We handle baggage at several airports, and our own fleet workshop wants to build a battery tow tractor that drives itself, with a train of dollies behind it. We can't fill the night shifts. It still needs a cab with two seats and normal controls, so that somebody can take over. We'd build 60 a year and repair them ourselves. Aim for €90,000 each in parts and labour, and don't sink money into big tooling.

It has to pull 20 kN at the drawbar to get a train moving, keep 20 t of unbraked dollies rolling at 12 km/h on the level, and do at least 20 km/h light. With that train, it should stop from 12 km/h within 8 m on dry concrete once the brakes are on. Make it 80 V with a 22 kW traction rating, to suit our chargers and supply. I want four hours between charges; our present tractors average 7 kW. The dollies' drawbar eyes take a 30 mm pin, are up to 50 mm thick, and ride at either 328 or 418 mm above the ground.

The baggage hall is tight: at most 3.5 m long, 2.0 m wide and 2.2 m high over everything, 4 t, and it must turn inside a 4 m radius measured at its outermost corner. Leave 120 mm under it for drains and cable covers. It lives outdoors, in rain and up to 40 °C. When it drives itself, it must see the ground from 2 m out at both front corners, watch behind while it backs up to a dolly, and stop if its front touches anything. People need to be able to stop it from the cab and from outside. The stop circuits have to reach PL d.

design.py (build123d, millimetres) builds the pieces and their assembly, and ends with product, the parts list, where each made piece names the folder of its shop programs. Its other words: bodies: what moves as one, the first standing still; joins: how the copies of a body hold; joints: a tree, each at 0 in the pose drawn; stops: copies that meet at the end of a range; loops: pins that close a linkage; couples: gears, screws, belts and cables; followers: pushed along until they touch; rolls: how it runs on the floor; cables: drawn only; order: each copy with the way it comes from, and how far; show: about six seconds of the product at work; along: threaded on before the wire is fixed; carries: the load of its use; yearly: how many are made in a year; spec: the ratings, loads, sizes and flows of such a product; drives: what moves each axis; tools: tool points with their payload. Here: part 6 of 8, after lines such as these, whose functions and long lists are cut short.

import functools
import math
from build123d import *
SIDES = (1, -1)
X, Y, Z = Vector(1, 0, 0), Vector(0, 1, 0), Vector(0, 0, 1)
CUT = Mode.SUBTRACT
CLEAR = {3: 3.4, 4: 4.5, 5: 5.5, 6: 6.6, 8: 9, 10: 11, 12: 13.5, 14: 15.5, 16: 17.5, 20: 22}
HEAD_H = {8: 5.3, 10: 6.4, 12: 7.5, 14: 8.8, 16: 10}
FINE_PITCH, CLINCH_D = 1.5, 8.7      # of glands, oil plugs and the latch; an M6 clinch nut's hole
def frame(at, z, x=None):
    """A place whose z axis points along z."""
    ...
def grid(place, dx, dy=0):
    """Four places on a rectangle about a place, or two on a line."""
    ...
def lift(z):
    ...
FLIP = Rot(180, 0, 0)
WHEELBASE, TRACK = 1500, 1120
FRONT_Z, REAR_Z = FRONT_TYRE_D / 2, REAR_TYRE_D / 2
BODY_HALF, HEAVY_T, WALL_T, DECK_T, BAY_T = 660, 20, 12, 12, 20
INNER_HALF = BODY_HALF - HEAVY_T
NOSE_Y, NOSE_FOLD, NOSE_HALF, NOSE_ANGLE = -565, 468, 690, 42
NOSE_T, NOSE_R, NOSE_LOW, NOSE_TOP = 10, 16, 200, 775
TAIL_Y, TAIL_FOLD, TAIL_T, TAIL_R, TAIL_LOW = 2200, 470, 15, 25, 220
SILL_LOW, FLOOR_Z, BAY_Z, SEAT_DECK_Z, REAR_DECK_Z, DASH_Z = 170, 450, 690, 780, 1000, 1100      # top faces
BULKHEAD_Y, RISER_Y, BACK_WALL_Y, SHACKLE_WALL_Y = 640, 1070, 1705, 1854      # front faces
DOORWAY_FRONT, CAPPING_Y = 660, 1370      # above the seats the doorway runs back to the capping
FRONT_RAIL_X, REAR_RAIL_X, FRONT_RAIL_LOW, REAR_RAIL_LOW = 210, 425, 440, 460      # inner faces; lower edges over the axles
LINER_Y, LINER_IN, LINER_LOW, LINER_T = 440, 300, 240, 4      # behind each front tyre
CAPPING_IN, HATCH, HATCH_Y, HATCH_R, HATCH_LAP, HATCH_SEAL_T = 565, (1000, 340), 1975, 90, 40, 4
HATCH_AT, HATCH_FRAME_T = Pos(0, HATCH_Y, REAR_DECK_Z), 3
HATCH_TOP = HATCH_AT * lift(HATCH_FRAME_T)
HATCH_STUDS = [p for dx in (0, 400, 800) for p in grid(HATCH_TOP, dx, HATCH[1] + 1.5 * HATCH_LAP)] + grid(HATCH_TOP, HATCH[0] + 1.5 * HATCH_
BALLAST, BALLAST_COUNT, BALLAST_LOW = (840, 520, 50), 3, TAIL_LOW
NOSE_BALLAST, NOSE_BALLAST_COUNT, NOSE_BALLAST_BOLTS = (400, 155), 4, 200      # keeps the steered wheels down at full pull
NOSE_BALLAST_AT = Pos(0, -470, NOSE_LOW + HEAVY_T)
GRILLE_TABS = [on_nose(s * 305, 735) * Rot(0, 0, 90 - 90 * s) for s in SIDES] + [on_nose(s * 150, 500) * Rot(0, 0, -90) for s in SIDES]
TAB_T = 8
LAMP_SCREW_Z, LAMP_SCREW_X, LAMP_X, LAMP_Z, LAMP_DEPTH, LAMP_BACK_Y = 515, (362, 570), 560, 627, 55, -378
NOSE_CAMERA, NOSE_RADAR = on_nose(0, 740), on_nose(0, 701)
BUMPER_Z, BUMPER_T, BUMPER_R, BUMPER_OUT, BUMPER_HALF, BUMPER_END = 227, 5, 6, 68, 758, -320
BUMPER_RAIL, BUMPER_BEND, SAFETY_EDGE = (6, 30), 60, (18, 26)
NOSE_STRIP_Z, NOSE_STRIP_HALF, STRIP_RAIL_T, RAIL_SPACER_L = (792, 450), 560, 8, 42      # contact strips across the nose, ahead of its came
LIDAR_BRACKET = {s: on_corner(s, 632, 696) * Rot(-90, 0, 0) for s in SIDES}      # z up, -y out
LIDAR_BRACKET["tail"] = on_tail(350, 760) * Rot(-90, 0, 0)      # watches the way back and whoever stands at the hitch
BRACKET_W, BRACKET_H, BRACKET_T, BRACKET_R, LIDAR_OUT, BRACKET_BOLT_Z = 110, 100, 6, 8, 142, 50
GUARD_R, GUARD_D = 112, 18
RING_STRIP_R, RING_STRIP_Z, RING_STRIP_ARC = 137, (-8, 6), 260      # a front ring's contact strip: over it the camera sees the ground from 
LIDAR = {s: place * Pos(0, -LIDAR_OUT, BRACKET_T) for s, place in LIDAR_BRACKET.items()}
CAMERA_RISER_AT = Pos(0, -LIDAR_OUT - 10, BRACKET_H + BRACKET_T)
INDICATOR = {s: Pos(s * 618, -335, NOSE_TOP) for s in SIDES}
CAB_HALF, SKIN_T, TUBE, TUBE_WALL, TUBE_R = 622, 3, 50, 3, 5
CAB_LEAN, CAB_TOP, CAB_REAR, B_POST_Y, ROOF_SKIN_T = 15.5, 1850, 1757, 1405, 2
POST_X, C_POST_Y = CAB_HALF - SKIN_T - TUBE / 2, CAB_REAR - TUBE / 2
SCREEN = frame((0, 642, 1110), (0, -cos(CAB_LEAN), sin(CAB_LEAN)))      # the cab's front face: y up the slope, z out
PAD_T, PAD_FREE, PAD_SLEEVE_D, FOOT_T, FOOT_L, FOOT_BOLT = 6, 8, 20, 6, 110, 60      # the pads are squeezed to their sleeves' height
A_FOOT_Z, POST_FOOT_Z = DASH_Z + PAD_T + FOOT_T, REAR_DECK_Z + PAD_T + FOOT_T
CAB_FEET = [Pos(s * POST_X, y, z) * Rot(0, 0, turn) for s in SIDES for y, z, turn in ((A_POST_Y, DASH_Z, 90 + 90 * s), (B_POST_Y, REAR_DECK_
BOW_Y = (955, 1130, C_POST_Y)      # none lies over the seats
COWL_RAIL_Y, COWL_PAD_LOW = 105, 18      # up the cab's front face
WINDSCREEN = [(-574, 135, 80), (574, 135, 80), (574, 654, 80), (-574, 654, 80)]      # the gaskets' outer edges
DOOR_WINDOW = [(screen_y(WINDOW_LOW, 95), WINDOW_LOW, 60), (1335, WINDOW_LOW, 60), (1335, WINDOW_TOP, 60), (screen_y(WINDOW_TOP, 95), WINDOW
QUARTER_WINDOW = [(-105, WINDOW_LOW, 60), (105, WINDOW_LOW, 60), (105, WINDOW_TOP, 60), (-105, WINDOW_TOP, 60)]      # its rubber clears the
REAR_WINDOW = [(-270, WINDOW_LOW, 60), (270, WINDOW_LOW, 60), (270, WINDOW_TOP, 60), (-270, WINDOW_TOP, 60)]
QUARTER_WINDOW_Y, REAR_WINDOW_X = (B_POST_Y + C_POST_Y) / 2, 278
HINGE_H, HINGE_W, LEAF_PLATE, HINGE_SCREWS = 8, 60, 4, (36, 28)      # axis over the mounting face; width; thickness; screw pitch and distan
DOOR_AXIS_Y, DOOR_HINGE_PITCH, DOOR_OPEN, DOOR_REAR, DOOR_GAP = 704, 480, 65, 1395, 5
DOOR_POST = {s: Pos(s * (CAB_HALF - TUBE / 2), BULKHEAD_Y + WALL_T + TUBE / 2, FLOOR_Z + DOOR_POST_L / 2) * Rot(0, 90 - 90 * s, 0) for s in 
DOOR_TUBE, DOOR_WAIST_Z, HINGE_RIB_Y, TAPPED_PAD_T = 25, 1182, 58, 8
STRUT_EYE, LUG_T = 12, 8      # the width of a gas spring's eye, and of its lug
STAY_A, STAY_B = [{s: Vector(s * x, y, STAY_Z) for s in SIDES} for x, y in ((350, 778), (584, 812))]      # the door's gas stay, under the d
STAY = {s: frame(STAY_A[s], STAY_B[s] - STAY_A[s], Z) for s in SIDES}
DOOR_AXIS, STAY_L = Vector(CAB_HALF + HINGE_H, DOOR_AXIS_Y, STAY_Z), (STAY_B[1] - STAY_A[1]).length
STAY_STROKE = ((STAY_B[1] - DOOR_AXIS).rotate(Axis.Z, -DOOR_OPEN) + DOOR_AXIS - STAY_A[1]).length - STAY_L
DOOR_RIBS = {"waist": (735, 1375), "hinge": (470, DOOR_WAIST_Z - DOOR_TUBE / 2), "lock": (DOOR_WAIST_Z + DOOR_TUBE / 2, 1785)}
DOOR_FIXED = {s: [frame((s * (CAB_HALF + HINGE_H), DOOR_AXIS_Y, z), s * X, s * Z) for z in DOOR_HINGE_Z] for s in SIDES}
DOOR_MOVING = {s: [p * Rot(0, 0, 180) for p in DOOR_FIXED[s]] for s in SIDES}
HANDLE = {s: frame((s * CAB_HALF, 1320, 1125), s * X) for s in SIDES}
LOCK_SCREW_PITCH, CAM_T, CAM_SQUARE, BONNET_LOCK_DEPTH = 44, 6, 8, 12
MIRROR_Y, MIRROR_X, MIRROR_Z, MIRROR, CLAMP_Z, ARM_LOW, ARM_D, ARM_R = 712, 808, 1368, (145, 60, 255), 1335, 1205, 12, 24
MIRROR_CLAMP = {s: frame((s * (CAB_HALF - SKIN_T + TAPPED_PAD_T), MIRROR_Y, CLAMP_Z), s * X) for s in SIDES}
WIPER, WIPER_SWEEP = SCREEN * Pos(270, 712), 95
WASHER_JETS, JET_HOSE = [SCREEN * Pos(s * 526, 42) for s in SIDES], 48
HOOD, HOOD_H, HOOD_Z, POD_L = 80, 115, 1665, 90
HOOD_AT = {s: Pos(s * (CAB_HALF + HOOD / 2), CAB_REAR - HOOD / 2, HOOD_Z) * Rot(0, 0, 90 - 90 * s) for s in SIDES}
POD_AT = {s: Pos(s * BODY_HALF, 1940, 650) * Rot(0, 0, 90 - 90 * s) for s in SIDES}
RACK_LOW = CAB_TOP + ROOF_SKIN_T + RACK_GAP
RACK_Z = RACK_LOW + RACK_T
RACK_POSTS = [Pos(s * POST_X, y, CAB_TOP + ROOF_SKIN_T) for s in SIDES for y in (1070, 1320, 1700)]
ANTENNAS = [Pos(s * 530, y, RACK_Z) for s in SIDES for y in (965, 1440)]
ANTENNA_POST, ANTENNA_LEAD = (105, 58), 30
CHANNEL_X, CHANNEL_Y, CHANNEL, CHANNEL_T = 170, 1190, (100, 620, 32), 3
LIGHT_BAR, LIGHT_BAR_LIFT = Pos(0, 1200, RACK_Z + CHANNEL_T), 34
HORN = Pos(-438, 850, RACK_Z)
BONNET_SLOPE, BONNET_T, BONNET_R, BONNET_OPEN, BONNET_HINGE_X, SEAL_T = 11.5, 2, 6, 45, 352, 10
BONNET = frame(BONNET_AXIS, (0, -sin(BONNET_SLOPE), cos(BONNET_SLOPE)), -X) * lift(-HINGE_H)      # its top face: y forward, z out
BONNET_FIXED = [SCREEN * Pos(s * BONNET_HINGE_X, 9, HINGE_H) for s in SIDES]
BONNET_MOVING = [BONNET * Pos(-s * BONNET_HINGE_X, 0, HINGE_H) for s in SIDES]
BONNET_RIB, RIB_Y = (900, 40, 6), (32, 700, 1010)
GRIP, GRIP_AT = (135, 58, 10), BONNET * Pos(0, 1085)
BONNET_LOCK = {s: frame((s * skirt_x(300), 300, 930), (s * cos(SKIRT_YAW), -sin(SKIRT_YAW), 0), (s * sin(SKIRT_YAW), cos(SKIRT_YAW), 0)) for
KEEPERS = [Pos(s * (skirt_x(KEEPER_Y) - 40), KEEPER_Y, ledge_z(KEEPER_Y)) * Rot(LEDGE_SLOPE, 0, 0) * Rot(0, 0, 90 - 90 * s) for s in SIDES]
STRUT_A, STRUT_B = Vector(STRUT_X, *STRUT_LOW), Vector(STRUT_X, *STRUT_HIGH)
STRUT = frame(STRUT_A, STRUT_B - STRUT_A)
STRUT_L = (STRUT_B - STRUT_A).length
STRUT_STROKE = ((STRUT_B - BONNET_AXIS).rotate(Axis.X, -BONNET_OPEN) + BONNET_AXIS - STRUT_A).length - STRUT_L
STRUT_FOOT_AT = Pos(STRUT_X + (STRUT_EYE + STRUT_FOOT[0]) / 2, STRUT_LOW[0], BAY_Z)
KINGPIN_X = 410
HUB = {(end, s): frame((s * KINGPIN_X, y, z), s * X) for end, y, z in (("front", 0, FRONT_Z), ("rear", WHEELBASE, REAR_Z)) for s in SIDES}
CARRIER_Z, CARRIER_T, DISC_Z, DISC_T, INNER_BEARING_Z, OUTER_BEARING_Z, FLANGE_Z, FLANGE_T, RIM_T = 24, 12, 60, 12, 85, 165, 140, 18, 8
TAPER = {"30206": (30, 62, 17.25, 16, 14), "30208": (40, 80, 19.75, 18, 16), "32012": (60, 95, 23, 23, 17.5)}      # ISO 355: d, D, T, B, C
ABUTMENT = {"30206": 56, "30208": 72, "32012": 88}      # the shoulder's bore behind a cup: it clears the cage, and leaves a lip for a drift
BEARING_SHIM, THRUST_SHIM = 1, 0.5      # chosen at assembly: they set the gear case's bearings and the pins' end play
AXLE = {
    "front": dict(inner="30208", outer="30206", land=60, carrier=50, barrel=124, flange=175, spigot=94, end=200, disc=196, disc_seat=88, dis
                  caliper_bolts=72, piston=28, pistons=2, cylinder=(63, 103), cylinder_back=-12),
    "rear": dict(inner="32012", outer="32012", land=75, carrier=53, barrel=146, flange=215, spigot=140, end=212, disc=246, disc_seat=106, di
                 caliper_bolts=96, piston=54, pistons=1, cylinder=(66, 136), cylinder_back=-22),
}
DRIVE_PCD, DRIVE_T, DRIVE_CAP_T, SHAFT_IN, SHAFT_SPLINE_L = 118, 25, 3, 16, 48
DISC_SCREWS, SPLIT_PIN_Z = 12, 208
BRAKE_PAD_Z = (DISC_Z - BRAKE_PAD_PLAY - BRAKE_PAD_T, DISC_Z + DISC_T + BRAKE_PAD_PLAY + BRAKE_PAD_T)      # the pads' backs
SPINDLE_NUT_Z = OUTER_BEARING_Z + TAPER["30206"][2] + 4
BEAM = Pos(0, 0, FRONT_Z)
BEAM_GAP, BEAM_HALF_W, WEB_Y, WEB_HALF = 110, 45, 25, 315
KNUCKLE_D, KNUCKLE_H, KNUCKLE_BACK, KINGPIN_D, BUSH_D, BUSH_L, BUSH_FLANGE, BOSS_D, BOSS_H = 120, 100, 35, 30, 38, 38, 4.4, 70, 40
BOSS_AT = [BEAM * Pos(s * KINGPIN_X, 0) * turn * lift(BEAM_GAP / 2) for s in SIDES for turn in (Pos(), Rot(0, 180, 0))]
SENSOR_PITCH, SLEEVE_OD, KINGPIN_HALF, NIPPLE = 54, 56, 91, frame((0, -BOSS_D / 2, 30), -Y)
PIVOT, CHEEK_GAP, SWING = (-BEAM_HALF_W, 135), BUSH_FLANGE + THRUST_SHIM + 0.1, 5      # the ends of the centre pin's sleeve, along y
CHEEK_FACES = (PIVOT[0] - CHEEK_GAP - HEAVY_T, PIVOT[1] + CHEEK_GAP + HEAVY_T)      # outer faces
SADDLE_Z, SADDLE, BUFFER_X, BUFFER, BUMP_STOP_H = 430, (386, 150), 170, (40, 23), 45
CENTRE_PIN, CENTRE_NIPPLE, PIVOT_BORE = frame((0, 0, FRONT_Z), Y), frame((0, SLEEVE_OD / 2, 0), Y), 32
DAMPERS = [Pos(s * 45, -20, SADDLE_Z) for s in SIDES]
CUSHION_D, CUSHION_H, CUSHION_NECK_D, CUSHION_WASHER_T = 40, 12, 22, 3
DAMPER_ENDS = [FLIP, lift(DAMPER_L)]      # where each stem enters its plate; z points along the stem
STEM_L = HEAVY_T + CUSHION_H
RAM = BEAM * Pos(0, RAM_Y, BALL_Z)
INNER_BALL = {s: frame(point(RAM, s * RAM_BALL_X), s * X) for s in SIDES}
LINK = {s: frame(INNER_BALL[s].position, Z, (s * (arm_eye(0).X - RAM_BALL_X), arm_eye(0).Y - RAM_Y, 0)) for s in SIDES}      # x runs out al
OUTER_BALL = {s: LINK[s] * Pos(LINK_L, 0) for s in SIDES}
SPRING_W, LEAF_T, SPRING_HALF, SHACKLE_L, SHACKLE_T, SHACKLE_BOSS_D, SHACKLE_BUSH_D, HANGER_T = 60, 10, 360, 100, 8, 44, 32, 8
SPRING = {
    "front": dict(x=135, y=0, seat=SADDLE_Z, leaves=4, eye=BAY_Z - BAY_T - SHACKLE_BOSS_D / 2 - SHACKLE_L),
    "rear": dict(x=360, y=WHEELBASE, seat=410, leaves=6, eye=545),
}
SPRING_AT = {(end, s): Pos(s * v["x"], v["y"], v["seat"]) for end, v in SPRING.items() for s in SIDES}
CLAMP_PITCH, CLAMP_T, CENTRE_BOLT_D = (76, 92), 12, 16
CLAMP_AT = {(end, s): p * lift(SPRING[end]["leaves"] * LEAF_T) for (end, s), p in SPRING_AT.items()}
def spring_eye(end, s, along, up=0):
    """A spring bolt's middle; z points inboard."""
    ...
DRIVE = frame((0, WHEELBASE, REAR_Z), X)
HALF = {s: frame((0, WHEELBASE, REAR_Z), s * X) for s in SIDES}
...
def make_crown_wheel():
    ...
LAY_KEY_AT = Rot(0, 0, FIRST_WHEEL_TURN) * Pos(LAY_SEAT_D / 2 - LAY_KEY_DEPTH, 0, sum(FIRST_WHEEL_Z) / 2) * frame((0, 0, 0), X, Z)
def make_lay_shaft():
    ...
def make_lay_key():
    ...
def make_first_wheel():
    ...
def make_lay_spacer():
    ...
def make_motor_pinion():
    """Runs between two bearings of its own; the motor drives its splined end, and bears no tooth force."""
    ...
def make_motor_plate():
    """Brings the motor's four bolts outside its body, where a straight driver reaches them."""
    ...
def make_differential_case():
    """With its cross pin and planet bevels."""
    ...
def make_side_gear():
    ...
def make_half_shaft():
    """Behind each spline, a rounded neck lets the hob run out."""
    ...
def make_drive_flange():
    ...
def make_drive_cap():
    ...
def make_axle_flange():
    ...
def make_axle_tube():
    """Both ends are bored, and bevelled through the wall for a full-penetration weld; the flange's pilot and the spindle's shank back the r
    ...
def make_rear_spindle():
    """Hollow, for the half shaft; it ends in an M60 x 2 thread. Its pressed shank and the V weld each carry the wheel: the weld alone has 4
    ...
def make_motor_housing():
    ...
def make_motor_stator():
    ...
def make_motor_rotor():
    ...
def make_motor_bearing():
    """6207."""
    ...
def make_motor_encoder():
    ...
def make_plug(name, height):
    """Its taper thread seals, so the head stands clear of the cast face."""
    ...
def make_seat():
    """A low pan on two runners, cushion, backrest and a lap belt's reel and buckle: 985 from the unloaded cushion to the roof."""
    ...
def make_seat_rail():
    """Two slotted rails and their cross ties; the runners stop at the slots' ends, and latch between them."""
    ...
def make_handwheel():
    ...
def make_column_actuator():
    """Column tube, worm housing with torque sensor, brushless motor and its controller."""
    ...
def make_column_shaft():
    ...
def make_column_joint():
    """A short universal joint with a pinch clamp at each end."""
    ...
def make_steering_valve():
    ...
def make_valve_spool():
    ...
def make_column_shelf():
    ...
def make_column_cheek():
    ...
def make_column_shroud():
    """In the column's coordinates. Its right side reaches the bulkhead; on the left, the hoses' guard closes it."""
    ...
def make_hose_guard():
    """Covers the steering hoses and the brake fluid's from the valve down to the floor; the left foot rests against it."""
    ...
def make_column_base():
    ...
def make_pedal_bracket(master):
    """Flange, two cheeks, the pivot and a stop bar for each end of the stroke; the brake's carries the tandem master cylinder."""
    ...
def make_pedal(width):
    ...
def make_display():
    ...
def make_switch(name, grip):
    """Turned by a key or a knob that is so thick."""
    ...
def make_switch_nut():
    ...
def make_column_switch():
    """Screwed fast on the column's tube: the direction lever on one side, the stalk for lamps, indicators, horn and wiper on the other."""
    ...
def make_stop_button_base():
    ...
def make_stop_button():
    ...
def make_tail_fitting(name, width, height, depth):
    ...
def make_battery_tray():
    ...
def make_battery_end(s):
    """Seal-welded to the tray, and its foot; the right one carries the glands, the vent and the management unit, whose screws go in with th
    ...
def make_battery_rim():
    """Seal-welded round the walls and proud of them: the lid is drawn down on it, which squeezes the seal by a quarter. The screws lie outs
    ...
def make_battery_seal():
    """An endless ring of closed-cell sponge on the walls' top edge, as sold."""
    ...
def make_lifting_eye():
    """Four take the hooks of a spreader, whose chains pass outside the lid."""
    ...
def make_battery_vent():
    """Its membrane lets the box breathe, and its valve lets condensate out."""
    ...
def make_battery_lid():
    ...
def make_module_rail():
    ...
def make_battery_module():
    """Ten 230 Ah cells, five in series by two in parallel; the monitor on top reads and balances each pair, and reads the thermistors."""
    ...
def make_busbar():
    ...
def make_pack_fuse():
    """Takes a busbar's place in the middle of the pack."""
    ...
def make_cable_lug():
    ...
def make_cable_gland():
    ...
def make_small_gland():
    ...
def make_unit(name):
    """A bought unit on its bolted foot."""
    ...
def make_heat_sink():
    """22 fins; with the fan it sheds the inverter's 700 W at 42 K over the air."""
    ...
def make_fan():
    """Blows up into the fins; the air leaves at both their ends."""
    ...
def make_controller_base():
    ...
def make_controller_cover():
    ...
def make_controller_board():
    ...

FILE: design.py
# ================================================================ standard parts
STANDARD = {"Bolt": "ISO4017", "Cap screw": "ISO4762", "Button screw": "ISO7380", "Pan screw": "ISO7045", "Set screw": "ISO4026", "Clinch nut": "CLINCH", "Lock nut": "ISO7040", "Thin nut": "ISO4035", "Washer": "ISO7089"}
ACROSS_FLATS = {6: 10, 8: 13, 10: 16, 12: 18, 14: 21, 16: 24, 20: 30, 24: 36}
CAP_HEAD = {4: (7, 3), 5: (8.5, 4), 6: (10, 5), 8: (13, 6), 10: (16, 8)}      # head and key
BUTTON_HEAD = {3: (5.6, 2.4, 2), 6: (10.5, 3.3, 4), 8: (14, 4.4, 5)}      # head, height and key

NUT_H = {("Lock nut", 6): (5.2, 7), ("Lock nut", 8): (6.8, 9.1), ("Lock nut", 12): (10.8, 14.4), ("Lock nut", 16): (14.8, 19.6), ("Lock nut", 20): (18, 24), ("Thin nut", 8): (4, 4), ("Thin nut", 12): (6, 6), ("Thin nut", 16): (8, 8), ("Thin nut", 24): (12, 12)}


@functools.cache
def make_fastener(name):
    kind, size = name.split(" M")
    d, length = int(size.split("x")[0]), float((size + "x0").split("x")[1])
    with BuildPart() as part:
        if kind == "Washer":
            revolve(profile((25, 0), (44, 0), (44, 4), (25, 4)), Axis.Z)
        elif kind == "Clinch nut":
            revolve(profile((d, -0.9), (CLINCH_D, -0.9), (CLINCH_D, 0), (11, 0), (11, 4), (d, 4)), Axis.Z)
        elif (kind, d) in NUT_H:
            flats, height = NUT_H[kind, d]
            hexagon(ACROSS_FLATS[d], (0, flats))
            peg(0.9 * ACROSS_FLATS[d], (0, height))
            peg(d, (0, height), mode=CUT)
        else:
            peg(d, (-length, 0))
        if kind == "Bolt":
            hexagon(ACROSS_FLATS[d], (0, HEAD_H[d]))
        elif kind == "Cap screw":
            peg(CAP_HEAD[d][0], (0, d))
            hexagon(CAP_HEAD[d][1], (d / 2, d), mode=CUT)
        elif kind in ("Button screw", "Pan screw"):
            head, height, key = BUTTON_HEAD[d]
            revolve(profile((0, 0), (head, 0), (head, height * 0.3), (key * 1.3, height), (0, height)), Axis.Z)
            hexagon(key, (height * 0.4, height), mode=CUT)
        elif kind == "Set screw":
            hexagon(5, (-5, 0), mode=CUT)
    return part.part


def make_round(d, z):
    """A dowel, threaded rod or magnet."""
    with BuildPart() as part:
        peg(d, z)
    return part.part


def make_ring(inside, outside, t):
    """A shim or spacer."""
    with BuildPart() as part:
        revolve(profile((inside, 0), (outside, 0), (outside, t), (inside, t)), Axis.Z)
    return part.part


def make_spring_dowel():
    """As fitted; both ends are coned, and find their holes."""
    d = DOWEL_HOLE_D + DOWEL_FIT
    with BuildPart() as part:
        revolve(profile((DOWEL_BORE, 0), (d - 1.4, 0), (d, 2), (d, DOWEL_L - 2), (d - 1.4, DOWEL_L), (DOWEL_BORE, DOWEL_L)), Axis.Z)
        block((0, d), DOWEL_SLOT, (0, DOWEL_L), mode=CUT)
    return part.part


def make_bearing_shim(number):
    return make_ring(ABUTMENT[number], TAPER[number][1] - 0.2, BEARING_SHIM)


def make_stud(name):
    with BuildPart() as part:
        threads(name)
    return part.part


def make_standoff():
    with BuildPart() as part:
        revolve(profile((3, 0), (4.2, 0), (4.2, BOARD_Z), (3, BOARD_Z)), Axis.Z)
    return part.part


def copies(places, piece):
    return [place * piece for place in places]


def screws(name):
    return copies([p for piece, places in SCREWS.values() if piece == name for p in places], make_fastener(name))


# ================================================================ assembly
def both(x, y=0, z=0):
    return [Pos(s * x, y, z) for s in SIDES]


def sided(table, then=Pos()):
    return [table[s] * then for s in SIDES]


def brackets(then=Pos()):
    return [place * then for place in LIDAR_BRACKET.values()]


def hubs(end, then=Pos()):
    return [HUB[end, s] * then for s in SIDES]


def beside_springs(end, along, t):
    """Two plates, t thick, beside an eye of each spring."""
    return [Pos(spring_eye(end, s, along).position + X * k * (SPRING_W + t) / 2) * ACROSS_X for s in SIDES for k in SIDES]


def side_windows(y):
    return [frame((s * CAB_HALF, y, 0), s * X, s * Y) for s in SIDES]


def taper_places(number):
    """Cone and cup share a place: the cone's back face."""
    outer = lift(OUTER_BEARING_Z + TAPER[number][2]) * FLIP
    return {"30206": hubs("front", outer) + [MOTOR * turn * lift(LAY_BEARING_Z) for turn in (Pos(), FLIP)],
            "30208": hubs("front", lift(INNER_BEARING_Z)) + [LAY * turn * lift(LAY_BEARING_Z) for turn in (Pos(), FLIP)],
            "32012": hubs("rear", lift(INNER_BEARING_Z)) + hubs("rear", outer) + sided(HALF, lift(DIFF_BEARING_Z))}[number]


def door_window(s):
    return [(s * y, z, r) for y, z, r in DOOR_WINDOW][::s]


DOOR_PLANE = CAB_HALF - SKIN_T / 2
DOOR_RIB_X = CAB_HALF - SKIN_T - DOOR_TUBE / 2
REAR_WINDOWS = [frame((s * REAR_WINDOW_X, CAB_REAR + SKIN_T, 0), Y, -X) for s in SIDES]
HEADLAMP_LENSES = [frame((s * LAMP_X, LAMP_BACK_Y, LAMP_Z), -Y) for s in SIDES]
CENTRE_BUSHES = [CENTRE_PIN * lift(z) * turn for z, turn in zip(PIVOT, (Pos(), FLIP))]
STEMS = [p * end for end in DAMPER_ENDS for p in DAMPERS]
BUFFERS = both(BUFFER_X, 0, SADDLE_Z - HEAVY_T) + both(REAR_RAIL_X + HEAVY_T / 2, WHEELBASE, REAR_RAIL_LOW)
STRUT_SCREWS = [frame(p + X * STRUT_EYE / 2, -X) for p in (STRUT_A, STRUT_B)] + [frame(p - up * STRUT_EYE / 2, up) for ends, up in ((STAY_A, -Z), (STAY_B, Z)) for p in ends.values()]
PLUGS = [HALF[s] * p for s in SIDES for p in case_places(s, CASE_PLUGS, CASE_BACK)]
HITCH_ROD_L = 245
BRAKE_PADS = [lift(BRAKE_PAD_Z[0]), lift(BRAKE_PAD_Z[1]) * FLIP]
DRIVE_DOWELS = [CROWN * p for p in dowels(CROWN_PCD, CROWN_Z[0] - DOWEL_IN)] + [hub * p for hub in hubs("rear") for p in dowels(DRIVE_PCD, AXLE["rear"]["end"] - DOWEL_IN)]
SHACKLE_EYES = [spring_eye(end, s, 1, SHACKLE_L) for end in AXLE for s in SIDES]
ROOF_WAYS = brackets(Pos(0, CORNER_LEAD_Y, BRACKET_H + BRACKET_T))
LEAD_GROMMETS = (ROOF_WAYS[:2] + [frame((s * (CAB_HALF - SKIN_T), *HOOD_LEAD), -s * X) for s in SIDES] + SHELF_WAYS
                 + WASHER_WAYS + FLUID_WAYS[:1] + [frame((s * INNER_HALF, POD_AT[s].position.Y, POD_LEAD_Z), -s * X) for s in SIDES] + FLUID_WAYS[1:] + ROOF_WAYS[2:])

if __name__ == "__main__":
    assembly = Compound(children=[
        Pos(0, 0, FLOOR_Z) * make_floor(),  # Floor-1
        Pos(0, BULKHEAD_Y, 0) * make_bulkhead(),  # Bulkhead-1
        Pos(0, RISER_Y, 0) * make_riser(),  # Riser-1
        *copies(both(FRONT_RAIL_X + HEAVY_T / 2), make_front_rail()),  # Front rail
        *copies(both(REAR_RAIL_X + HEAVY_T / 2), make_rear_rail()),  # Rear rail
        *copies(both(BODY_HALF - HEAVY_T / 2), make_side_plate()),  # Side plate
        Pos(0, 0, BAY_Z) * make_bay_floor(),  # Bay floor-1
        *copies([Pos(0, LINER_Y, 0) * Rot(0, 0, 90 - 90 * s) for s in SIDES], make_liner()),  # Wheel liner
        Pos(0, 0, SEAT_DECK_Z) * make_seat_deck(),  # Seat deck-1
        Pos(0, BACK_WALL_Y, 0) * make_back_wall(),  # Back wall-1
        *copies(both((INNER_HALF + CAPPING_IN) / 2, CAPPING_Y), make_door_jamb()),  # Door jamb
        Pos(0, SHACKLE_WALL_Y, 0) * make_shackle_wall(),  # Shackle wall-1
        Pos(0, 0, REAR_DECK_Z) * make_rear_deck(),  # Rear deck-1
        Pos(0, 0, DASH_Z) * make_dash(),  # Dash-1
        Pos() * make_nose(),  # Nose-1
        Pos() * make_tail(),  # Tail-1
        Pos() * make_ledge(1),  # Left wing-1
        Pos() * make_ledge(-1),  # Right wing-1
        *copies(sided(DOOR_POST), make_door_post()),  # Door post
        *copies([p * lift(-NOSE_T - TAB_T) for p in GRILLE_TABS], make_grille_tab()),  # Grille tab
        *copies(KEEPERS, make_keeper()),  # Lock keeper
        *copies(sided(POD_AT), make_sensor_pod()),  # Sensor pod
        *copies(beside_springs("front", -1, HANGER_T), make_front_hanger()),  # Front hanger
        *copies([p * Rot(0, 0, 90) for p in beside_springs("rear", -1, HANGER_T)], make_rear_hanger()),  # Rear hanger
        *copies(SHACKLE_EYES, make_shackle_boss()),  # Shackle boss
        *copies(SHACKLE_EYES, make_shackle_bush()),  # Shackle bush
        HATCH_AT * make_hatch_frame(),  # Hatch frame-1
        *copies(HATCH_STUDS, make_stud("Hatch stud")),  # Hatch stud
        HATCH_AT * make_hatch_seal(),  # Hatch seal-1
        HATCH_TOP * make_hatch(),  # Hatch-1

        *copies([Pos(0, BALLAST_Y + k * BALLAST[2], 0) for k in range(BALLAST_COUNT)], make_ballast()),  # Ballast slab
        BALLAST_TRAY * make_ballast_tray(),  # Ballast tray-1
        NOSE_BALLAST_AT * make_ballast_shelf(),  # Ballast shelf-1
        *copies([NOSE_BALLAST_AT * lift(k * BALLAST[2]) for k in range(NOSE_BALLAST_COUNT)], make_nose_slab()),  # Nose slab
        Pos(0, TAIL_Y, 0) * make_hitch_plate(),  # Hitch plate-1
        *copies([Pos(0, HITCH_PIN.position.Y, z) for z in JAW_Z], make_hitch_jaw()),  # Hitch jaw
        Pos(0, HITCH_PIN.position.Y, GUIDE_Z) * make_pin_guide(),  # Pin guide-1
        HITCH_PIN * make_hitch_pin(),  # Hitch pin-1
        LATCH * make_latch_body(),  # Latch body-1
        LATCH * make_latch_plunger(),  # Latch plunger-1
        HITCH_PIN * Pos(-30, 0, HITCH_STOP_Z) * ACROSS_X * make_round(HITCH_STOP_D + 0.04, (0, 60)),  # Hitch stop-1
        HITCH_PIN * Pos(-50, 0, HITCH_GRIP_Z) * ACROSS_X * make_round(HITCH_STOP_D + 0.04, (0, 100)),  # Hitch grip-1
        *copies([p * lift(HEAVY_T + 30) for p in HITCH_RODS], make_round(20, (-HITCH_ROD_L, 0))),  # Hitch rod

        Pos(0, NOSE_Y, 0) * make_grille(),  # Grille-1
        *copies([p * lift(-NOSE_T) for p in GRILLE_TABS], make_stud("Weld stud")),  # Weld stud
        NOSE_CAMERA * make_nose_camera(),  # Nose camera-1
        NOSE_RADAR * make_nose_radar(),  # Nose radar-1
        HITCH_CAMERA * make_nose_camera(),  # Hitch camera-1
        Pos(0, 0, NOSE_TOP) * make_bonnet_seal(),  # Bonnet seal-1
        Pos() * make_bumper(),  # Bumper shelf-1
        Pos(0, 0, BUMPER_Z) * make_bumper_rail(),  # Bumper rail-1
        Pos(0, 0, BUMPER_Z - BUMPER_RAIL[1] / 2) * make_safety_edge(),  # Safety edge-1
        *copies([Pos(0, NOSE_Y - RAIL_SPACER_L, z) for z in NOSE_STRIP_Z], make_strip_rail()),  # Strip rail
        *copies([p * lift(-STRIP_RAIL_T - RAIL_SPACER_L) for p in SCREWS["strip rails"][1]], make_ring(CLEAR[10], 25, RAIL_SPACER_L)),  # Rail spacer
        *copies([Pos(0, NOSE_Y - RAIL_SPACER_L - STRIP_RAIL_T, z) for z in NOSE_STRIP_Z], make_nose_strip()),  # Nose strip
        Pos() * make_headlamp(1),  # Left headlamp-1
        Pos() * make_headlamp(-1),  # Right headlamp-1
        *copies(HEADLAMP_LENSES, make_headlamp_lens()),  # Headlamp lens
        *copies(sided(INDICATOR), make_indicator()),  # Indicator
        *copies(sided(INDICATOR), make_indicator_lens()),  # Indicator lens
        *copies(brackets(), make_lidar_bracket()),  # Lidar bracket
        *copies(brackets(lift(BRACKET_H)), make_lidar_roof()),  # Lidar roof
        *copies(brackets(CAMERA_RISER_AT), make_camera_riser()),  # Camera riser
        *copies(brackets(Pos(0, -LIDAR_OUT, BRACKET_H + BRACKET_T + GUARD_D / 2)), make_guard_ring()),  # Guard ring
        *copies(sided(LIDAR_BRACKET, Pos(0, -LIDAR_OUT, BRACKET_H + BRACKET_T + GUARD_D / 2) * Rot(0, 0, 270 - RING_STRIP_ARC / 2)), make_ring_strip()),  # Ring strip
        *copies(LIDAR.values(), make_lidar()),  # Lidar
        *copies(LIDAR.values(), make_lidar_window()),  # Lidar window
        *copies([p for places, _ in CAMERAS.values() for p in places], make_camera()),  # Camera

        Pos() * make_bonnet(),  # Bonnet-1
        *copies([BONNET * Pos(0, y, -BONNET_T) for y in RIB_Y], make_bonnet_rib()),  # Bonnet rib
        BONNET * lift(-BONNET_T) * make_scuttle_seal(),  # Scuttle seal-1
        Pos(STRUT_B + X * STRUT_EYE / 2) * make_strut_lug(),  # Strut lug-1
        GRIP_AT * make_bonnet_grip(),  # Bonnet grip-1
        *copies(BONNET_FIXED + DOOR_FIXED[1] + DOOR_FIXED[-1], make_hinge_leaf(False)),  # Fixed leaf
        *copies(BONNET_MOVING + DOOR_MOVING[1] + DOOR_MOVING[-1], make_hinge_leaf(True)),  # Moving leaf
        *copies(sided(BONNET_LOCK), make_bonnet_lock()),  # Bonnet lock
        *copies(sided(BONNET_LOCK), make_bonnet_knob()),  # Bonnet knob
        *copies([BONNET_LOCK[s] * lift(-BONNET_LOCK_DEPTH - 0.2 - CAM_T / 2) * Rot(90 - 90 * s, 0, 0) for s in SIDES], make_bonnet_cam()),  # Bonnet cam
        STRUT * make_gas_spring(STRUT_L),  # Gas spring-1
        STRUT * make_gas_spring_rod(STRUT_L, STRUT_STROKE),  # Gas spring rod-1
        STRUT_FOOT_AT * make_strut_foot(),  # Strut foot-1
        *copies(STRUT_SCREWS, make_shoulder_screw()),  # Shoulder screw

        *copies(CAB_FEET, make_cab_pad()),  # Cab pad
        *copies([p * Pos(FOOT_BOLT, 0) for p in CAB_FEET], make_ring(CLEAR[12], PAD_SLEEVE_D, PAD_T)),  # Pad sleeve
        *copies([p * lift(PAD_T) for p in CAB_FEET], make_cab_foot()),  # Cab foot
        *copies(sided(A_PILLAR), make_a_pillar()),  # Front pillar
        *copies(sided(MIRROR_CLAMP), make_mirror_pad()),  # Mirror pad
        *copies([p * Rot(0, 0, 180) for p in both(POST_X, B_POST_Y, POST_FOOT_Z)] + both(POST_X, C_POST_Y, POST_FOOT_Z), make_cab_post()),  # Cab post
        *copies(both(POST_X, ROOF_RAIL_Y, CAB_TOP - TUBE / 2), make_roof_rail()),  # Roof rail
        *copies([Pos(-BOW_L / 2, y, CAB_TOP - TUBE / 2) * ACROSS_X for y in BOW_Y], make_roof_bow()),  # Roof bow
        SCREEN * Pos(-BOW_L / 2, COWL_RAIL_Y, -SKIN_T - TUBE / 2) * ACROSS_X * make_roof_bow(),  # Cowl rail-1
        *copies([SCREEN * p for p in both(BONNET_HINGE_X, 0, -SKIN_T)], make_cowl_pad()),  # Cowl pad
        Pos(0, BULKHEAD_Y, DASH_Z) * make_cowl_seal(),  # Cowl seal-1
        Pos(0, 0, REAR_DECK_Z) * make_cab_seal(),  # Cab seal-1
        SCREEN * make_front_panel(),  # Front panel-1
        SCREEN * make_header_cover(),  # Header cover-1
        Pos(0, CAB_REAR, 0) * make_rear_panel(),  # Rear panel-1
        *copies(both(DOOR_PLANE), make_quarter_panel()),  # Quarter panel
        Pos(0, 0, CAB_TOP) * make_roof_skin(),  # Roof skin-1
        Pos() * make_camera_shelf(),  # Camera shelf-1
        *copies(sided(HOOD_AT), make_camera_hood()),  # Camera hood
        *copies(sided(HOOD_AT, lift(HOOD_H)), make_hood_cap()),  # Hood cap
        SCREEN * make_gasket(WINDSCREEN),  # Windscreen gasket-1
        SCREEN * make_pane(WINDSCREEN),  # Windscreen-1
        *copies(REAR_WINDOWS, make_gasket(REAR_WINDOW)),  # Rear gasket

        *copies(REAR_WINDOWS, make_pane(REAR_WINDOW)),  # Rear pane
        *copies(side_windows(QUARTER_WINDOW_Y), make_gasket(QUARTER_WINDOW)),  # Quarter gasket
        *copies(side_windows(QUARTER_WINDOW_Y), make_pane(QUARTER_WINDOW)),  # Quarter pane
        *copies(both(DOOR_PLANE), make_door()),  # Door
        *copies([p * ACROSS_Y for p in both(DOOR_RIB_X, DOOR_RIBS["waist"][0], DOOR_WAIST_Z)], make_door_rib("waist")),  # Waist rib
        *copies(both(DOOR_RIB_X, DOOR_AXIS_Y + HINGE_RIB_Y, DOOR_RIBS["hinge"][0]), make_door_rib("hinge")),  # Hinge rib
        *copies(both(DOOR_RIB_X, DOOR_RIBS["waist"][1] - DOOR_TUBE / 2, DOOR_RIBS["lock"][0]), make_door_rib("lock")),  # Lock rib
        *copies([p * lift(-HINGE_H - SKIN_T) for s in SIDES for p in DOOR_MOVING[s]], make_hinge_pad()),  # Hinge pad
        *copies([Pos(STAY_B[s] - Z * (STRUT_EYE + LUG_T) / 2) * Rot(0, 90 - 90 * s, 0) for s in SIDES], make_stay_lug()),  # Stay lug
        *copies([Pos(STAY_A[s] + Z * STRUT_EYE / 2) for s in SIDES], make_rack_boss()),  # Stay boss
        *copies(sided(STAY), make_gas_spring(STAY_L)),  # Door stay
        *copies(sided(STAY), make_gas_spring_rod(STAY_L, STAY_STROKE)),  # Door stay rod
        Pos(CAB_HALF, 0, 0) * make_door_seal(1),  # Left door seal-1
        Pos(-CAB_HALF, 0, 0) * make_door_seal(-1),  # Right door seal-1
        side_windows(0)[0] * make_gasket(door_window(1)),  # Left door gasket-1
        side_windows(0)[1] * make_gasket(door_window(-1)),  # Right door gasket-1
        *copies([side_windows(0)[0], Pos(-2 * DOOR_PLANE, 0, 0) * side_windows(0)[0]], make_pane(DOOR_WINDOW)),  # Door pane
        *copies(sided(HANDLE), make_door_lock()),  # Door lock
        *copies(sided(HANDLE), make_door_handle()),  # Door handle
        *copies(sided(HANDLE), make_door_spindle()),  # Door spindle
        *copies(sided(HANDLE), make_door_bolt()),  # Door bolt
        *copies(sided(HANDLE), make_striker()),  # Striker
        *copies(sided(MIRROR_CLAMP), make_mirror_clamp()),  # Mirror clamp
        *copies([Pos(s * MIRROR_X, MIRROR_Y, 0) * Rot(0, 0, 90 - 90 * s) for s in SIDES], make_mirror_arm()),  # Mirror arm
        *copies(both(MIRROR_X, MIRROR_Y, MIRROR_Z), make_mirror()),  # Mirror
        *copies(both(MIRROR_X, MIRROR_Y, MIRROR_Z), make_mirror_glass()),  # Mirror glass
        WIPER * make_wiper_motor(),  # Wiper motor-1
        WIPER * make_wiper_shaft(),  # Wiper shaft-1
        WIPER * make_wiper_arm(),  # Wiper arm-1
        *copies(WASHER_JETS, make_washer_jet()),  # Washer jet

        Pos(0, 0, RACK_LOW) * make_rack(),  # Roof rack-1
        *copies(RACK_POSTS, make_rack_boss()),  # Rack boss
        *copies([Pos(p.X, p.Y, CAB_TOP + ROOF_SKIN_T) for p in ROOF_LEADS], make_roof_grommet()),  # Roof grommet
        *copies(both(CHANNEL_X, CHANNEL_Y, RACK_Z), make_channel()),  # Rack channel
        *copies(ANTENNAS, make_antenna_post()),  # Antenna post
        *copies([p * lift(ANTENNA_POST[1]) for p in ANTENNAS], make_antenna()),  # Antenna
        LIGHT_BAR * make_light_bar(),  # Light bar-1
        *copies([LIGHT_BAR, LIGHT_BAR * Rot(0, 0, 180)], make_light_bar_lens()),  # Light bar lens
        HORN * make_horn(),  # Horn-1

        BEAM * lift(BEAM_GAP / 2) * make_beam_top(),  # Beam top-1
        BEAM * lift(-BEAM_GAP / 2) * make_beam_bottom(),  # Beam bottom-1
        BEAM * Pos(0, -WEB_Y - WALL_T / 2) * make_beam_web(True),  # Front web-1
        BEAM * Pos(0, WEB_Y + WALL_T / 2) * make_beam_web(False),  # Beam web-1
        CENTRE_PIN * make_pivot_sleeve(),  # Pivot sleeve-1
        *copies(BOSS_AT, make_kingpin_boss()),  # Kingpin boss
        *copies(BOSS_AT + CENTRE_BUSHES, make_bush()),  # Bush
        *copies([p * lift(-BUSH_FLANGE - THRUST_SHIM) for p in BOSS_AT + CENTRE_BUSHES], make_ring(KINGPIN_D + 0.15, 42, THRUST_SHIM)),  # Thrust shim
        *copies([p * NIPPLE for p in BOSS_AT] + [CENTRE_PIN * CENTRE_NIPPLE], make_grease_nipple()),  # Grease nipple
        *copies(both(KINGPIN_X, 0, FRONT_Z), make_kingpin()),  # Kingpin
        Pos(KINGPIN_X, 0, FRONT_Z + KINGPIN_HALF) * make_round(6, (0, 3)),  # Sensor magnet-1
        BOSS_AT[0] * lift(BOSS_H) * make_angle_sensor(),  # Angle sensor-1
        *copies(hubs("front"), make_knuckle()),  # Knuckle
        *copies(hubs("front"), make_steering_arm()),  # Steering arm
        RAM * make_steering_cylinder(),  # Steering cylinder-1
        RAM * make_steering_rod(),  # Steering rod-1
        *copies(sided(INNER_BALL), make_ball_socket()),  # Ball socket
        *copies(sided(LINK), make_track_rod()),  # Track rod
        *copies(sided(LINK), make_socket_boot()),  # Socket boot
        *copies(sided(OUTER_BALL), make_rod_end()),  # Rod end
        *copies(sided(OUTER_BALL), make_ball_stud()),  # Ball stud
        *copies(sided(OUTER_BALL), make_rod_end_boot()),  # Rod end boot
        Pos(0, 0, SADDLE_Z) * make_saddle(),  # Saddle-1
        *copies([BEAM * Pos(0, y + s * HEAVY_T / 2) for y, s in zip(CHEEK_FACES, SIDES)], make_saddle_cheek()),  # Saddle cheek
        CENTRE_PIN * make_centre_pin(),  # Centre pin-1
        *copies([p * FLIP for p in BUFFERS], make_rubber_buffer("Rubber buffer", BUFFER[1])),  # Rubber buffer
        *copies([p * FLIP for p in both(FRONT_RAIL_X + HEAVY_T / 2, 0, FRONT_RAIL_LOW)], make_rubber_buffer("Bump stop", BUMP_STOP_H)),  # Bump stop
        *copies(DAMPERS, make_damper()),  # Damper
        *copies(DAMPERS, make_damper_rod()),  # Damper rod
        *copies([p * face for p in STEMS for face in (FLIP, lift(HEAVY_T))], make_damper_cushion()),  # Damper cushion
        *copies([p * lift(STEM_L) for p in STEMS], make_ring(12.2, CUSHION_D, CUSHION_WASHER_T)),  # Cushion washer
        *copies([SPRING_AT["front", s] for s in SIDES], make_leaf_spring("front")),  # Front spring
        *copies([SPRING_AT["rear", s] for s in SIDES], make_leaf_spring("rear")),  # Rear spring
        *copies(CLAMP_AT.values(), make_spring_clamp()),  # Spring clamp
        *copies(beside_springs("front", 1, SHACKLE_T) + beside_springs("rear", 1, SHACKLE_T), make_shackle()),  # Shackle
        *copies([p * ACROSS_X for at in both(SPRING["rear"]["x"], WHEELBASE, REAR_Z) for p in grid(at, 3 * PERCH_T)], make_spring_perch()),  # Spring perch
        *copies([SPRING_AT["rear", s] for s in SIDES], make_spring_seat()),  # Spring seat
        *copies(both(REAR_RAIL_X + HEAVY_T / 2, WHEELBASE, REAR_Z + AXLE["rear"]["carrier"]), make_bump_pad()),  # Bump pad
        *copies([p for at in both(SPRING["rear"]["x"], WHEELBASE, REAR_Z) for p in grid(at, CLAMP_PITCH[0])], make_u_bolt()),  # U-bolt

        *copies(hubs("front"), make_hub("front")),  # Front hub
        *copies(hubs("rear"), make_hub("rear")),  # Rear hub
        *copies(hubs("front"), make_brake_disc("front")),  # Front disc
        *copies(hubs("rear"), make_brake_disc("rear")),  # Rear disc
        *copies(hubs("front"), make_caliper_carrier("front")),  # Front carrier
        *copies(hubs("rear"), make_caliper_carrier("rear")),  # Rear carrier
        *copies(hubs("front"), make_caliper("front")),  # Front caliper
        *copies(hubs("rear"), make_caliper("rear")),  # Rear caliper
        *copies(hubs("front"), make_brake_anchor("front")),  # Front anchor
        *copies(hubs("rear"), make_brake_anchor("rear")),  # Rear anchor
        *copies([hub * p for hub in hubs("front") for p in BRAKE_PADS], make_brake_pad("front")),  # Front pad
        *copies([hub * p for hub in hubs("rear") for p in BRAKE_PADS], make_brake_pad("rear")),  # Rear pad
        *copies(BRAKE_UNIONS, make_brake_union()),  # Brake union
        *copies(hubs("front", lift(DISC_Z + DISC_T)), make_hub_seal("front")),  # Front seal
        *copies(hubs("rear", lift(DISC_Z + DISC_T)), make_hub_seal("rear")),  # Rear seal
        *copies(taper_places("30206"), make_cone("30206")),  # Small cone
        *copies(taper_places("30206"), make_cup("30206")),  # Small cup
        *copies(taper_places("30208"), make_cone("30208")),  # Medium cone
        *copies(taper_places("30208"), make_cup("30208")),  # Medium cup
        *copies(taper_places("32012"), make_cone("32012")),  # Large cone
        *copies(taper_places("32012"), make_cup("32012")),  # Large cup
        *copies(hubs("front", lift(SPINDLE_NUT_Z)), make_castle_nut()),  # Castle nut
        *copies(hubs("front", lift(SPLIT_PIN_Z)), make_split_pin()),  # Split pin
        *copies(hubs("front", lift(AXLE["front"]["end"])), make_grease_cap()),  # Grease cap
        *copies(hubs("rear", lift(OUTER_BEARING_Z + TAPER["32012"][2])), make_axle_nut()),  # Axle nut
        *copies(hubs("front"), make_rim("front")),  # Front rim
        *copies(hubs("front"), make_tyre("front")),  # Front tyre
        *copies(hubs("rear"), make_rim("rear")),  # Rear rim
        *copies(hubs("rear"), make_tyre("rear")),  # Rear tyre

        HALF[1] * make_gear_case(1),  # Left gear case-1
        HALF[-1] * make_gear_case(-1),  # Right gear case-1
        *copies([DRIVE * p for p in case_places(1, CASE_DOWELS, -15)], make_round(CASE_DOWEL_D, (0, 30))),  # Case dowel
        *copies(PLUGS[:-1], make_plug("Oil plug", 10)),  # Oil plug
        PLUGS[-1] * make_plug("Breather", 24),  # Breather-1
        *copies([p * lift(TAPER["32012"][2]) for p in taper_places("32012")[4:]], make_bearing_shim("32012")),  # Large shim
        *copies([p * lift(TAPER["30208"][2]) for p in taper_places("30208")[2:]], make_bearing_shim("30208")),  # Medium shim
        *copies([p * lift(TAPER["30206"][2]) for p in taper_places("30206")[2:]], make_bearing_shim("30206")),  # Small shim
        CROWN * make_differential_case(),  # Differential case-1
        *copies(sided(HALF), make_side_gear()),  # Side gear
        CROWN * make_crown_wheel(),  # Crown wheel-1
        *copies(DRIVE_DOWELS, make_spring_dowel()),  # Drive dowel
        LAY * make_lay_shaft(),  # Lay shaft-1
        LAY * LAY_KEY_AT * make_lay_key(),  # Lay key-1
        LAY * Rot(0, 0, FIRST_WHEEL_TURN) * make_first_wheel(),  # First wheel-1
        LAY * make_lay_spacer(),  # Lay spacer-1
        ROTOR * make_motor_pinion(),  # Motor pinion-1
        MOTOR * lift(CASE_BOSS_Z) * make_motor_plate(),  # Motor plate-1
        MOTOR * make_motor_housing(),  # Motor housing-1
        MOTOR * make_motor_stator(),  # Motor stator-1
        ROTOR * make_motor_rotor(),  # Motor rotor-1
        *copies([MOTOR * lift(z) for z in MOTOR_BEARING_Z], make_motor_bearing()),  # Motor bearing
        MOTOR * lift(MOTOR_Z[1]) * make_motor_encoder(),  # Motor encoder-1
        *copies(sided(HALF), make_axle_flange()),  # Axle flange
        *copies(sided(HALF), make_axle_tube()),  # Axle tube
        *copies(hubs("rear"), make_rear_spindle()),  # Rear spindle
        *copies(sided(HALF), make_half_shaft()),  # Half shaft
        *copies(hubs("rear", lift(AXLE["rear"]["end"])), make_drive_flange()),  # Drive flange
        *copies(hubs("rear", lift(AXLE["rear"]["end"] + DRIVE_T)), make_drive_cap()),  # Drive cap

        *copies(SEATS, make_seat()),  # Seat
        *copies(SEATS, make_seat_rail()),  # Seat rail
        COLUMN_BASE * make_column_base(),  # Column base-1
        *copies(grid(Pos(SEAT_X, 0, 0), SHELF[0] + SHELF_T), make_column_cheek()),  # Column cheek
        *copies([COLUMN * lift(z) for z in SHELF_Z], make_column_shelf()),  # Column shelf
        COLUMN * make_column_shroud(),  # Column shroud-1
        Pos() * make_hose_guard(),  # Hose guard-1
        COLUMN * make_column_actuator(),  # Column actuator-1
        COLUMN * make_column_shaft(),  # Column shaft-1
        COLUMN * make_column_joint(),  # Column joint-1
        COLUMN * make_steering_valve(),  # Steering valve-1
        COLUMN * make_valve_spool(),  # Valve spool-1
        COLUMN * make_handwheel(),  # Handwheel-1
        PEDALS["brake"] * make_pedal_bracket(True),  # Master cylinder-1
        PEDALS["brake"] * make_pedal(90),  # Brake pedal-1
        PEDALS["accelerator"] * make_pedal_bracket(False),  # Accelerator sensor-1
        PEDALS["accelerator"] * make_pedal(50),  # Accelerator pedal-1
        DISPLAY * make_display(),  # Display-1
        COLUMN * make_column_switch(),  # Column switch-1
        *copies(SWITCHES, make_switch_plate()),  # Switch plate
        *copies([under(p, SKIN_T) for p in SWITCHES], make_switch_nut()),  # Switch nut
        KEY_SWITCH * make_switch("Key switch", 3),  # Key switch-1
        PARKING_SWITCH * make_switch("Parking switch", 8),  # Parking switch-1
        *copies(STOP_BUTTONS, make_stop_button_base()),  # Stop button base
        *copies(STOP_BUTTONS, make_stop_button()),  # Stop button
        *copies(REAR_LAMPS, make_tail_fitting("Rear lamp", 170, 80, 36)),  # Rear lamp
        CHARGE_SOCKET * make_tail_fitting("Charge socket", 105, 90, 50),  # Charge socket-1
        ALARM * make_tail_fitting("Reversing alarm", 100, 66, 42),  # Reversing alarm-1

        BATTERY * make_battery_tray(),  # Battery tray-1
        BATTERY * BATTERY_SIDE[1] * make_battery_end(1),  # Left battery end-1
        BATTERY * BATTERY_SIDE[-1] * make_battery_end(-1),  # Right battery end-1
        BATTERY * lift(LID_Z) * make_battery_rim(),  # Battery rim-1
        *copies(LIFTING_EYES, make_lifting_eye()),  # Lifting eye
        BATTERY * lift(BATTERY_H) * make_battery_seal(),  # Battery seal-1
        BATTERY * lift(LID_Z) * make_battery_lid(),  # Battery lid-1
        BATTERY * BATTERY_VENT * make_battery_vent(),  # Battery vent-1
        *copies(grid(BATTERY * lift(BATTERY_T), 0, 2 * MODULE_EAR_Y), make_module_rail()),  # Module rail
        *copies([BATTERY * p for p in MODULES], make_battery_module()),  # Battery module
        *copies([BATTERY * p for p in BUSBARS[:1] + BUSBARS[2:]], make_busbar()),  # Busbar
        BATTERY * BUSBARS[1] * make_pack_fuse(),  # Pack fuse-1
        *copies([BATTERY * p for p in LUGS], make_cable_lug()),  # Cable lug
        *copies([BATTERY * p for p in BATTERY_GLANDS] + [under(p * lift(SEAT_DECK_Z), WALL_T) for p in DECK_GLANDS], make_cable_gland()),  # Cable gland
        *copies([under(p * lift(SEAT_DECK_Z), WALL_T) for p in SMALL_GLANDS] + [BATTERY * SENSE_GLAND], make_small_gland()),  # Small gland
        *copies(brackets(NOSE_WAY), make_nose_grommet()),  # Nose grommet
        *copies(LEAD_GROMMETS, make_lead_grommet()),  # Lead grommet
        *copies([Pos(s * POST_X, C_POST_Y, REAR_DECK_Z) for s in SIDES], make_pillar_grommet()),  # Pillar grommet
        GROMMETS["Left bay grommet"][1] * make_membrane_grommet("Left bay grommet"),  # Left bay grommet-1
        GROMMETS["Right bay grommet"][1] * make_membrane_grommet("Right bay grommet"),  # Right bay grommet-1
        GROMMETS["Traction grommet"][1] * make_membrane_grommet("Traction grommet"),  # Traction grommet-1
        GROMMETS["Loom grommet"][1] * make_membrane_grommet("Loom grommet"),  # Loom grommet-1
        GROMMETS["Left pipe grommet"][1] * make_membrane_grommet("Left pipe grommet"),  # Left pipe grommet-1
        GROMMETS["Right pipe grommet"][1] * make_membrane_grommet("Right pipe grommet"),  # Right pipe grommet-1
        GROMMETS["Pump hose grommet"][1] * make_membrane_grommet("Pump hose grommet"),  # Pump hose grommet-1
        GROMMETS["Left riser grommet"][1] * make_membrane_grommet("Left riser grommet"),  # Left riser grommet-1
        GROMMETS["Right riser grommet"][1] * make_membrane_grommet("Right riser grommet"),  # Right riser grommet-1
        GROMMETS["Ram hose grommet"][1] * make_membrane_grommet("Ram hose grommet"),  # Ram hose grommet-1
        GROMMETS["Dash loom grommet"][1] * make_membrane_grommet("Dash loom grommet"),  # Dash loom grommet-1
        GROMMETS["Left rail grommet"][1] * make_membrane_grommet("Left rail grommet"),  # Left rail grommet-1
        GROMMETS["Right rail grommet"][1] * make_membrane_grommet("Right rail grommet"),  # Right rail grommet-1
        UNITS["Contactor box"][0] * make_unit("Contactor box"),  # Contactor box-1
        UNITS["Converter"][0] * make_unit("Converter"),  # Converter-1
        UNITS["Buffer battery"][0] * make_unit("Buffer battery"),  # Buffer battery-1
        UNITS["Steering pump"][0] * make_unit("Steering pump"),  # Steering pump-1
        UNITS["Brake pressure unit"][0] * make_unit("Brake pressure unit"),  # Brake pressure unit-1
        UNITS["Parking brake cylinder"][0] * make_unit("Parking brake cylinder"),  # Parking brake cylinder-1
        UNITS["Inverter"][0] * make_unit("Inverter"),  # Inverter-1
        COOLER * make_heat_sink(),  # Heat sink-1
        COOLER * lift(-HEAT_SINK[2]) * make_fan(),  # Fan-1
        UNITS["Computer"][0] * make_unit("Computer"),  # Computer-1
        UNITS["Router"][0] * make_unit("Router"),  # Router-1
        UNITS["Inertial unit"][0] * make_unit("Inertial unit"),  # Inertial unit-1
        UNITS["Safety relay"][0] * make_unit("Safety relay"),  # Safety relay-1
        UNITS["Front junction box"][0] * make_unit("Front junction box"),  # Front junction box-1
        UNITS["Dash junction box"][0] * make_unit("Dash junction box"),  # Dash junction box-1
        UNITS["Roof junction box"][0] * make_unit("Roof junction box"),  # Roof junction box-1
        UNITS["Brake fluid tank"][0] * make_unit("Brake fluid tank"),  # Brake fluid tank-1
        UNITS["Washer tank"][0] * make_unit("Washer tank"),  # Washer tank-1
        UNITS["Battery manager"][0] * make_unit("Battery manager"),  # Battery manager-1

        CONTROLLER * make_controller_base(),  # Controller base-1
        *copies(grid(CONTROLLER, *BOARD_HOLES), make_standoff()),  # Standoff
        CONTROLLER * lift(BOARD_Z) * make_controller_board(),  # Controller board-1
        CONTROLLER * lift(CONTROLLER_T) * make_controller_cover(),  # Controller cover-1

        *screws("Bolt M8x16"),  # Bolt M8x16
        *screws("Bolt M10x16"),  # Bolt M10x16
        *screws("Bolt M10x20"),  # Bolt M10x20
        *screws("Bolt M10x25"),  # Bolt M10x25
        *screws("Bolt M10x30"),  # Bolt M10x30
        *screws("Bolt M10x45"),  # Bolt M10x45
        *screws("Bolt M10x60"),  # Bolt M10x60
        *screws("Bolt M12x25"),  # Bolt M12x25
        *screws("Bolt M12x40"),  # Bolt M12x40
        *screws("Bolt M12x70"),  # Bolt M12x70
        *screws("Bolt M12x75"),  # Bolt M12x75
        *screws("Bolt M14x25"),  # Bolt M14x25
        *screws("Bolt M16x25"),  # Bolt M16x25
        *screws("Bolt M16x30"),  # Bolt M16x30
        *screws("Bolt M16x80"),  # Bolt M16x80
        *screws("Bolt M16x100"),  # Bolt M16x100
        *screws("Bolt M16x220"),  # Bolt M16x220
        *screws("Button screw M6x10"),  # Button screw M6x10
        *screws("Button screw M6x12"),  # Button screw M6x12
        *screws("Button screw M6x16"),  # Button screw M6x16
        *screws("Button screw M6x20"),  # Button screw M6x20
        *screws("Button screw M8x16"),  # Button screw M8x16
        *screws("Button screw M8x20"),  # Button screw M8x20
        *screws("Cap screw M4x8"),  # Cap screw M4x8
        *screws("Cap screw M4x10"),  # Cap screw M4x10
        *screws("Cap screw M5x12"),  # Cap screw M5x12
        *screws("Cap screw M6x12"),  # Cap screw M6x12
        *screws("Cap screw M6x16"),  # Cap screw M6x16
        *screws("Cap screw M6x20"),  # Cap screw M6x20
        *screws("Cap screw M6x25"),  # Cap screw M6x25
        *screws("Cap screw M8x16"),  # Cap screw M8x16
        *screws("Cap screw M8x20"),  # Cap screw M8x20
        *screws("Cap screw M8x25"),  # Cap screw M8x25
        *screws("Cap screw M8x30"),  # Cap screw M8x30
        *screws("Cap screw M10x110"),  # Cap screw M10x110
        *screws("Clinch nut M6"),  # Clinch nut M6
        *screws("Lock nut M6"),  # Lock nut M6
        *screws("Lock nut M8"),  # Lock nut M8
        *screws("Lock nut M12"),  # Lock nut M12
        *screws("Lock nut M16"),  # Lock nut M16
        *screws("Lock nut M20"),  # Lock nut M20
        *screws("Pan screw M3x6"),  # Pan screw M3x6
        *screws("Set screw M10x45"),  # Set screw M10x45
        *screws("Thin nut M8"),  # Thin nut M8
        *screws("Thin nut M12"),  # Thin nut M12
        *screws("Thin nut M16x1.5"),  # Thin nut M16x1.5
        *screws("Thin nut M24x1.5"),  # Thin nut M24x1.5
        *screws("Washer M24"),  # Washer M24
    ])


# ================================================================ the product
BLUE, BLACK, SAND = "#0a86dc paint", "black paint", "#f0b070 paint"
MILD, HARD, ALLOY, GEAR, C45, SHEET = "mild steel S235", "structural steel S355", "alloy steel 42CrMo4", "case-hardening steel 16MnCr5", "steel C45", "steel DC01"
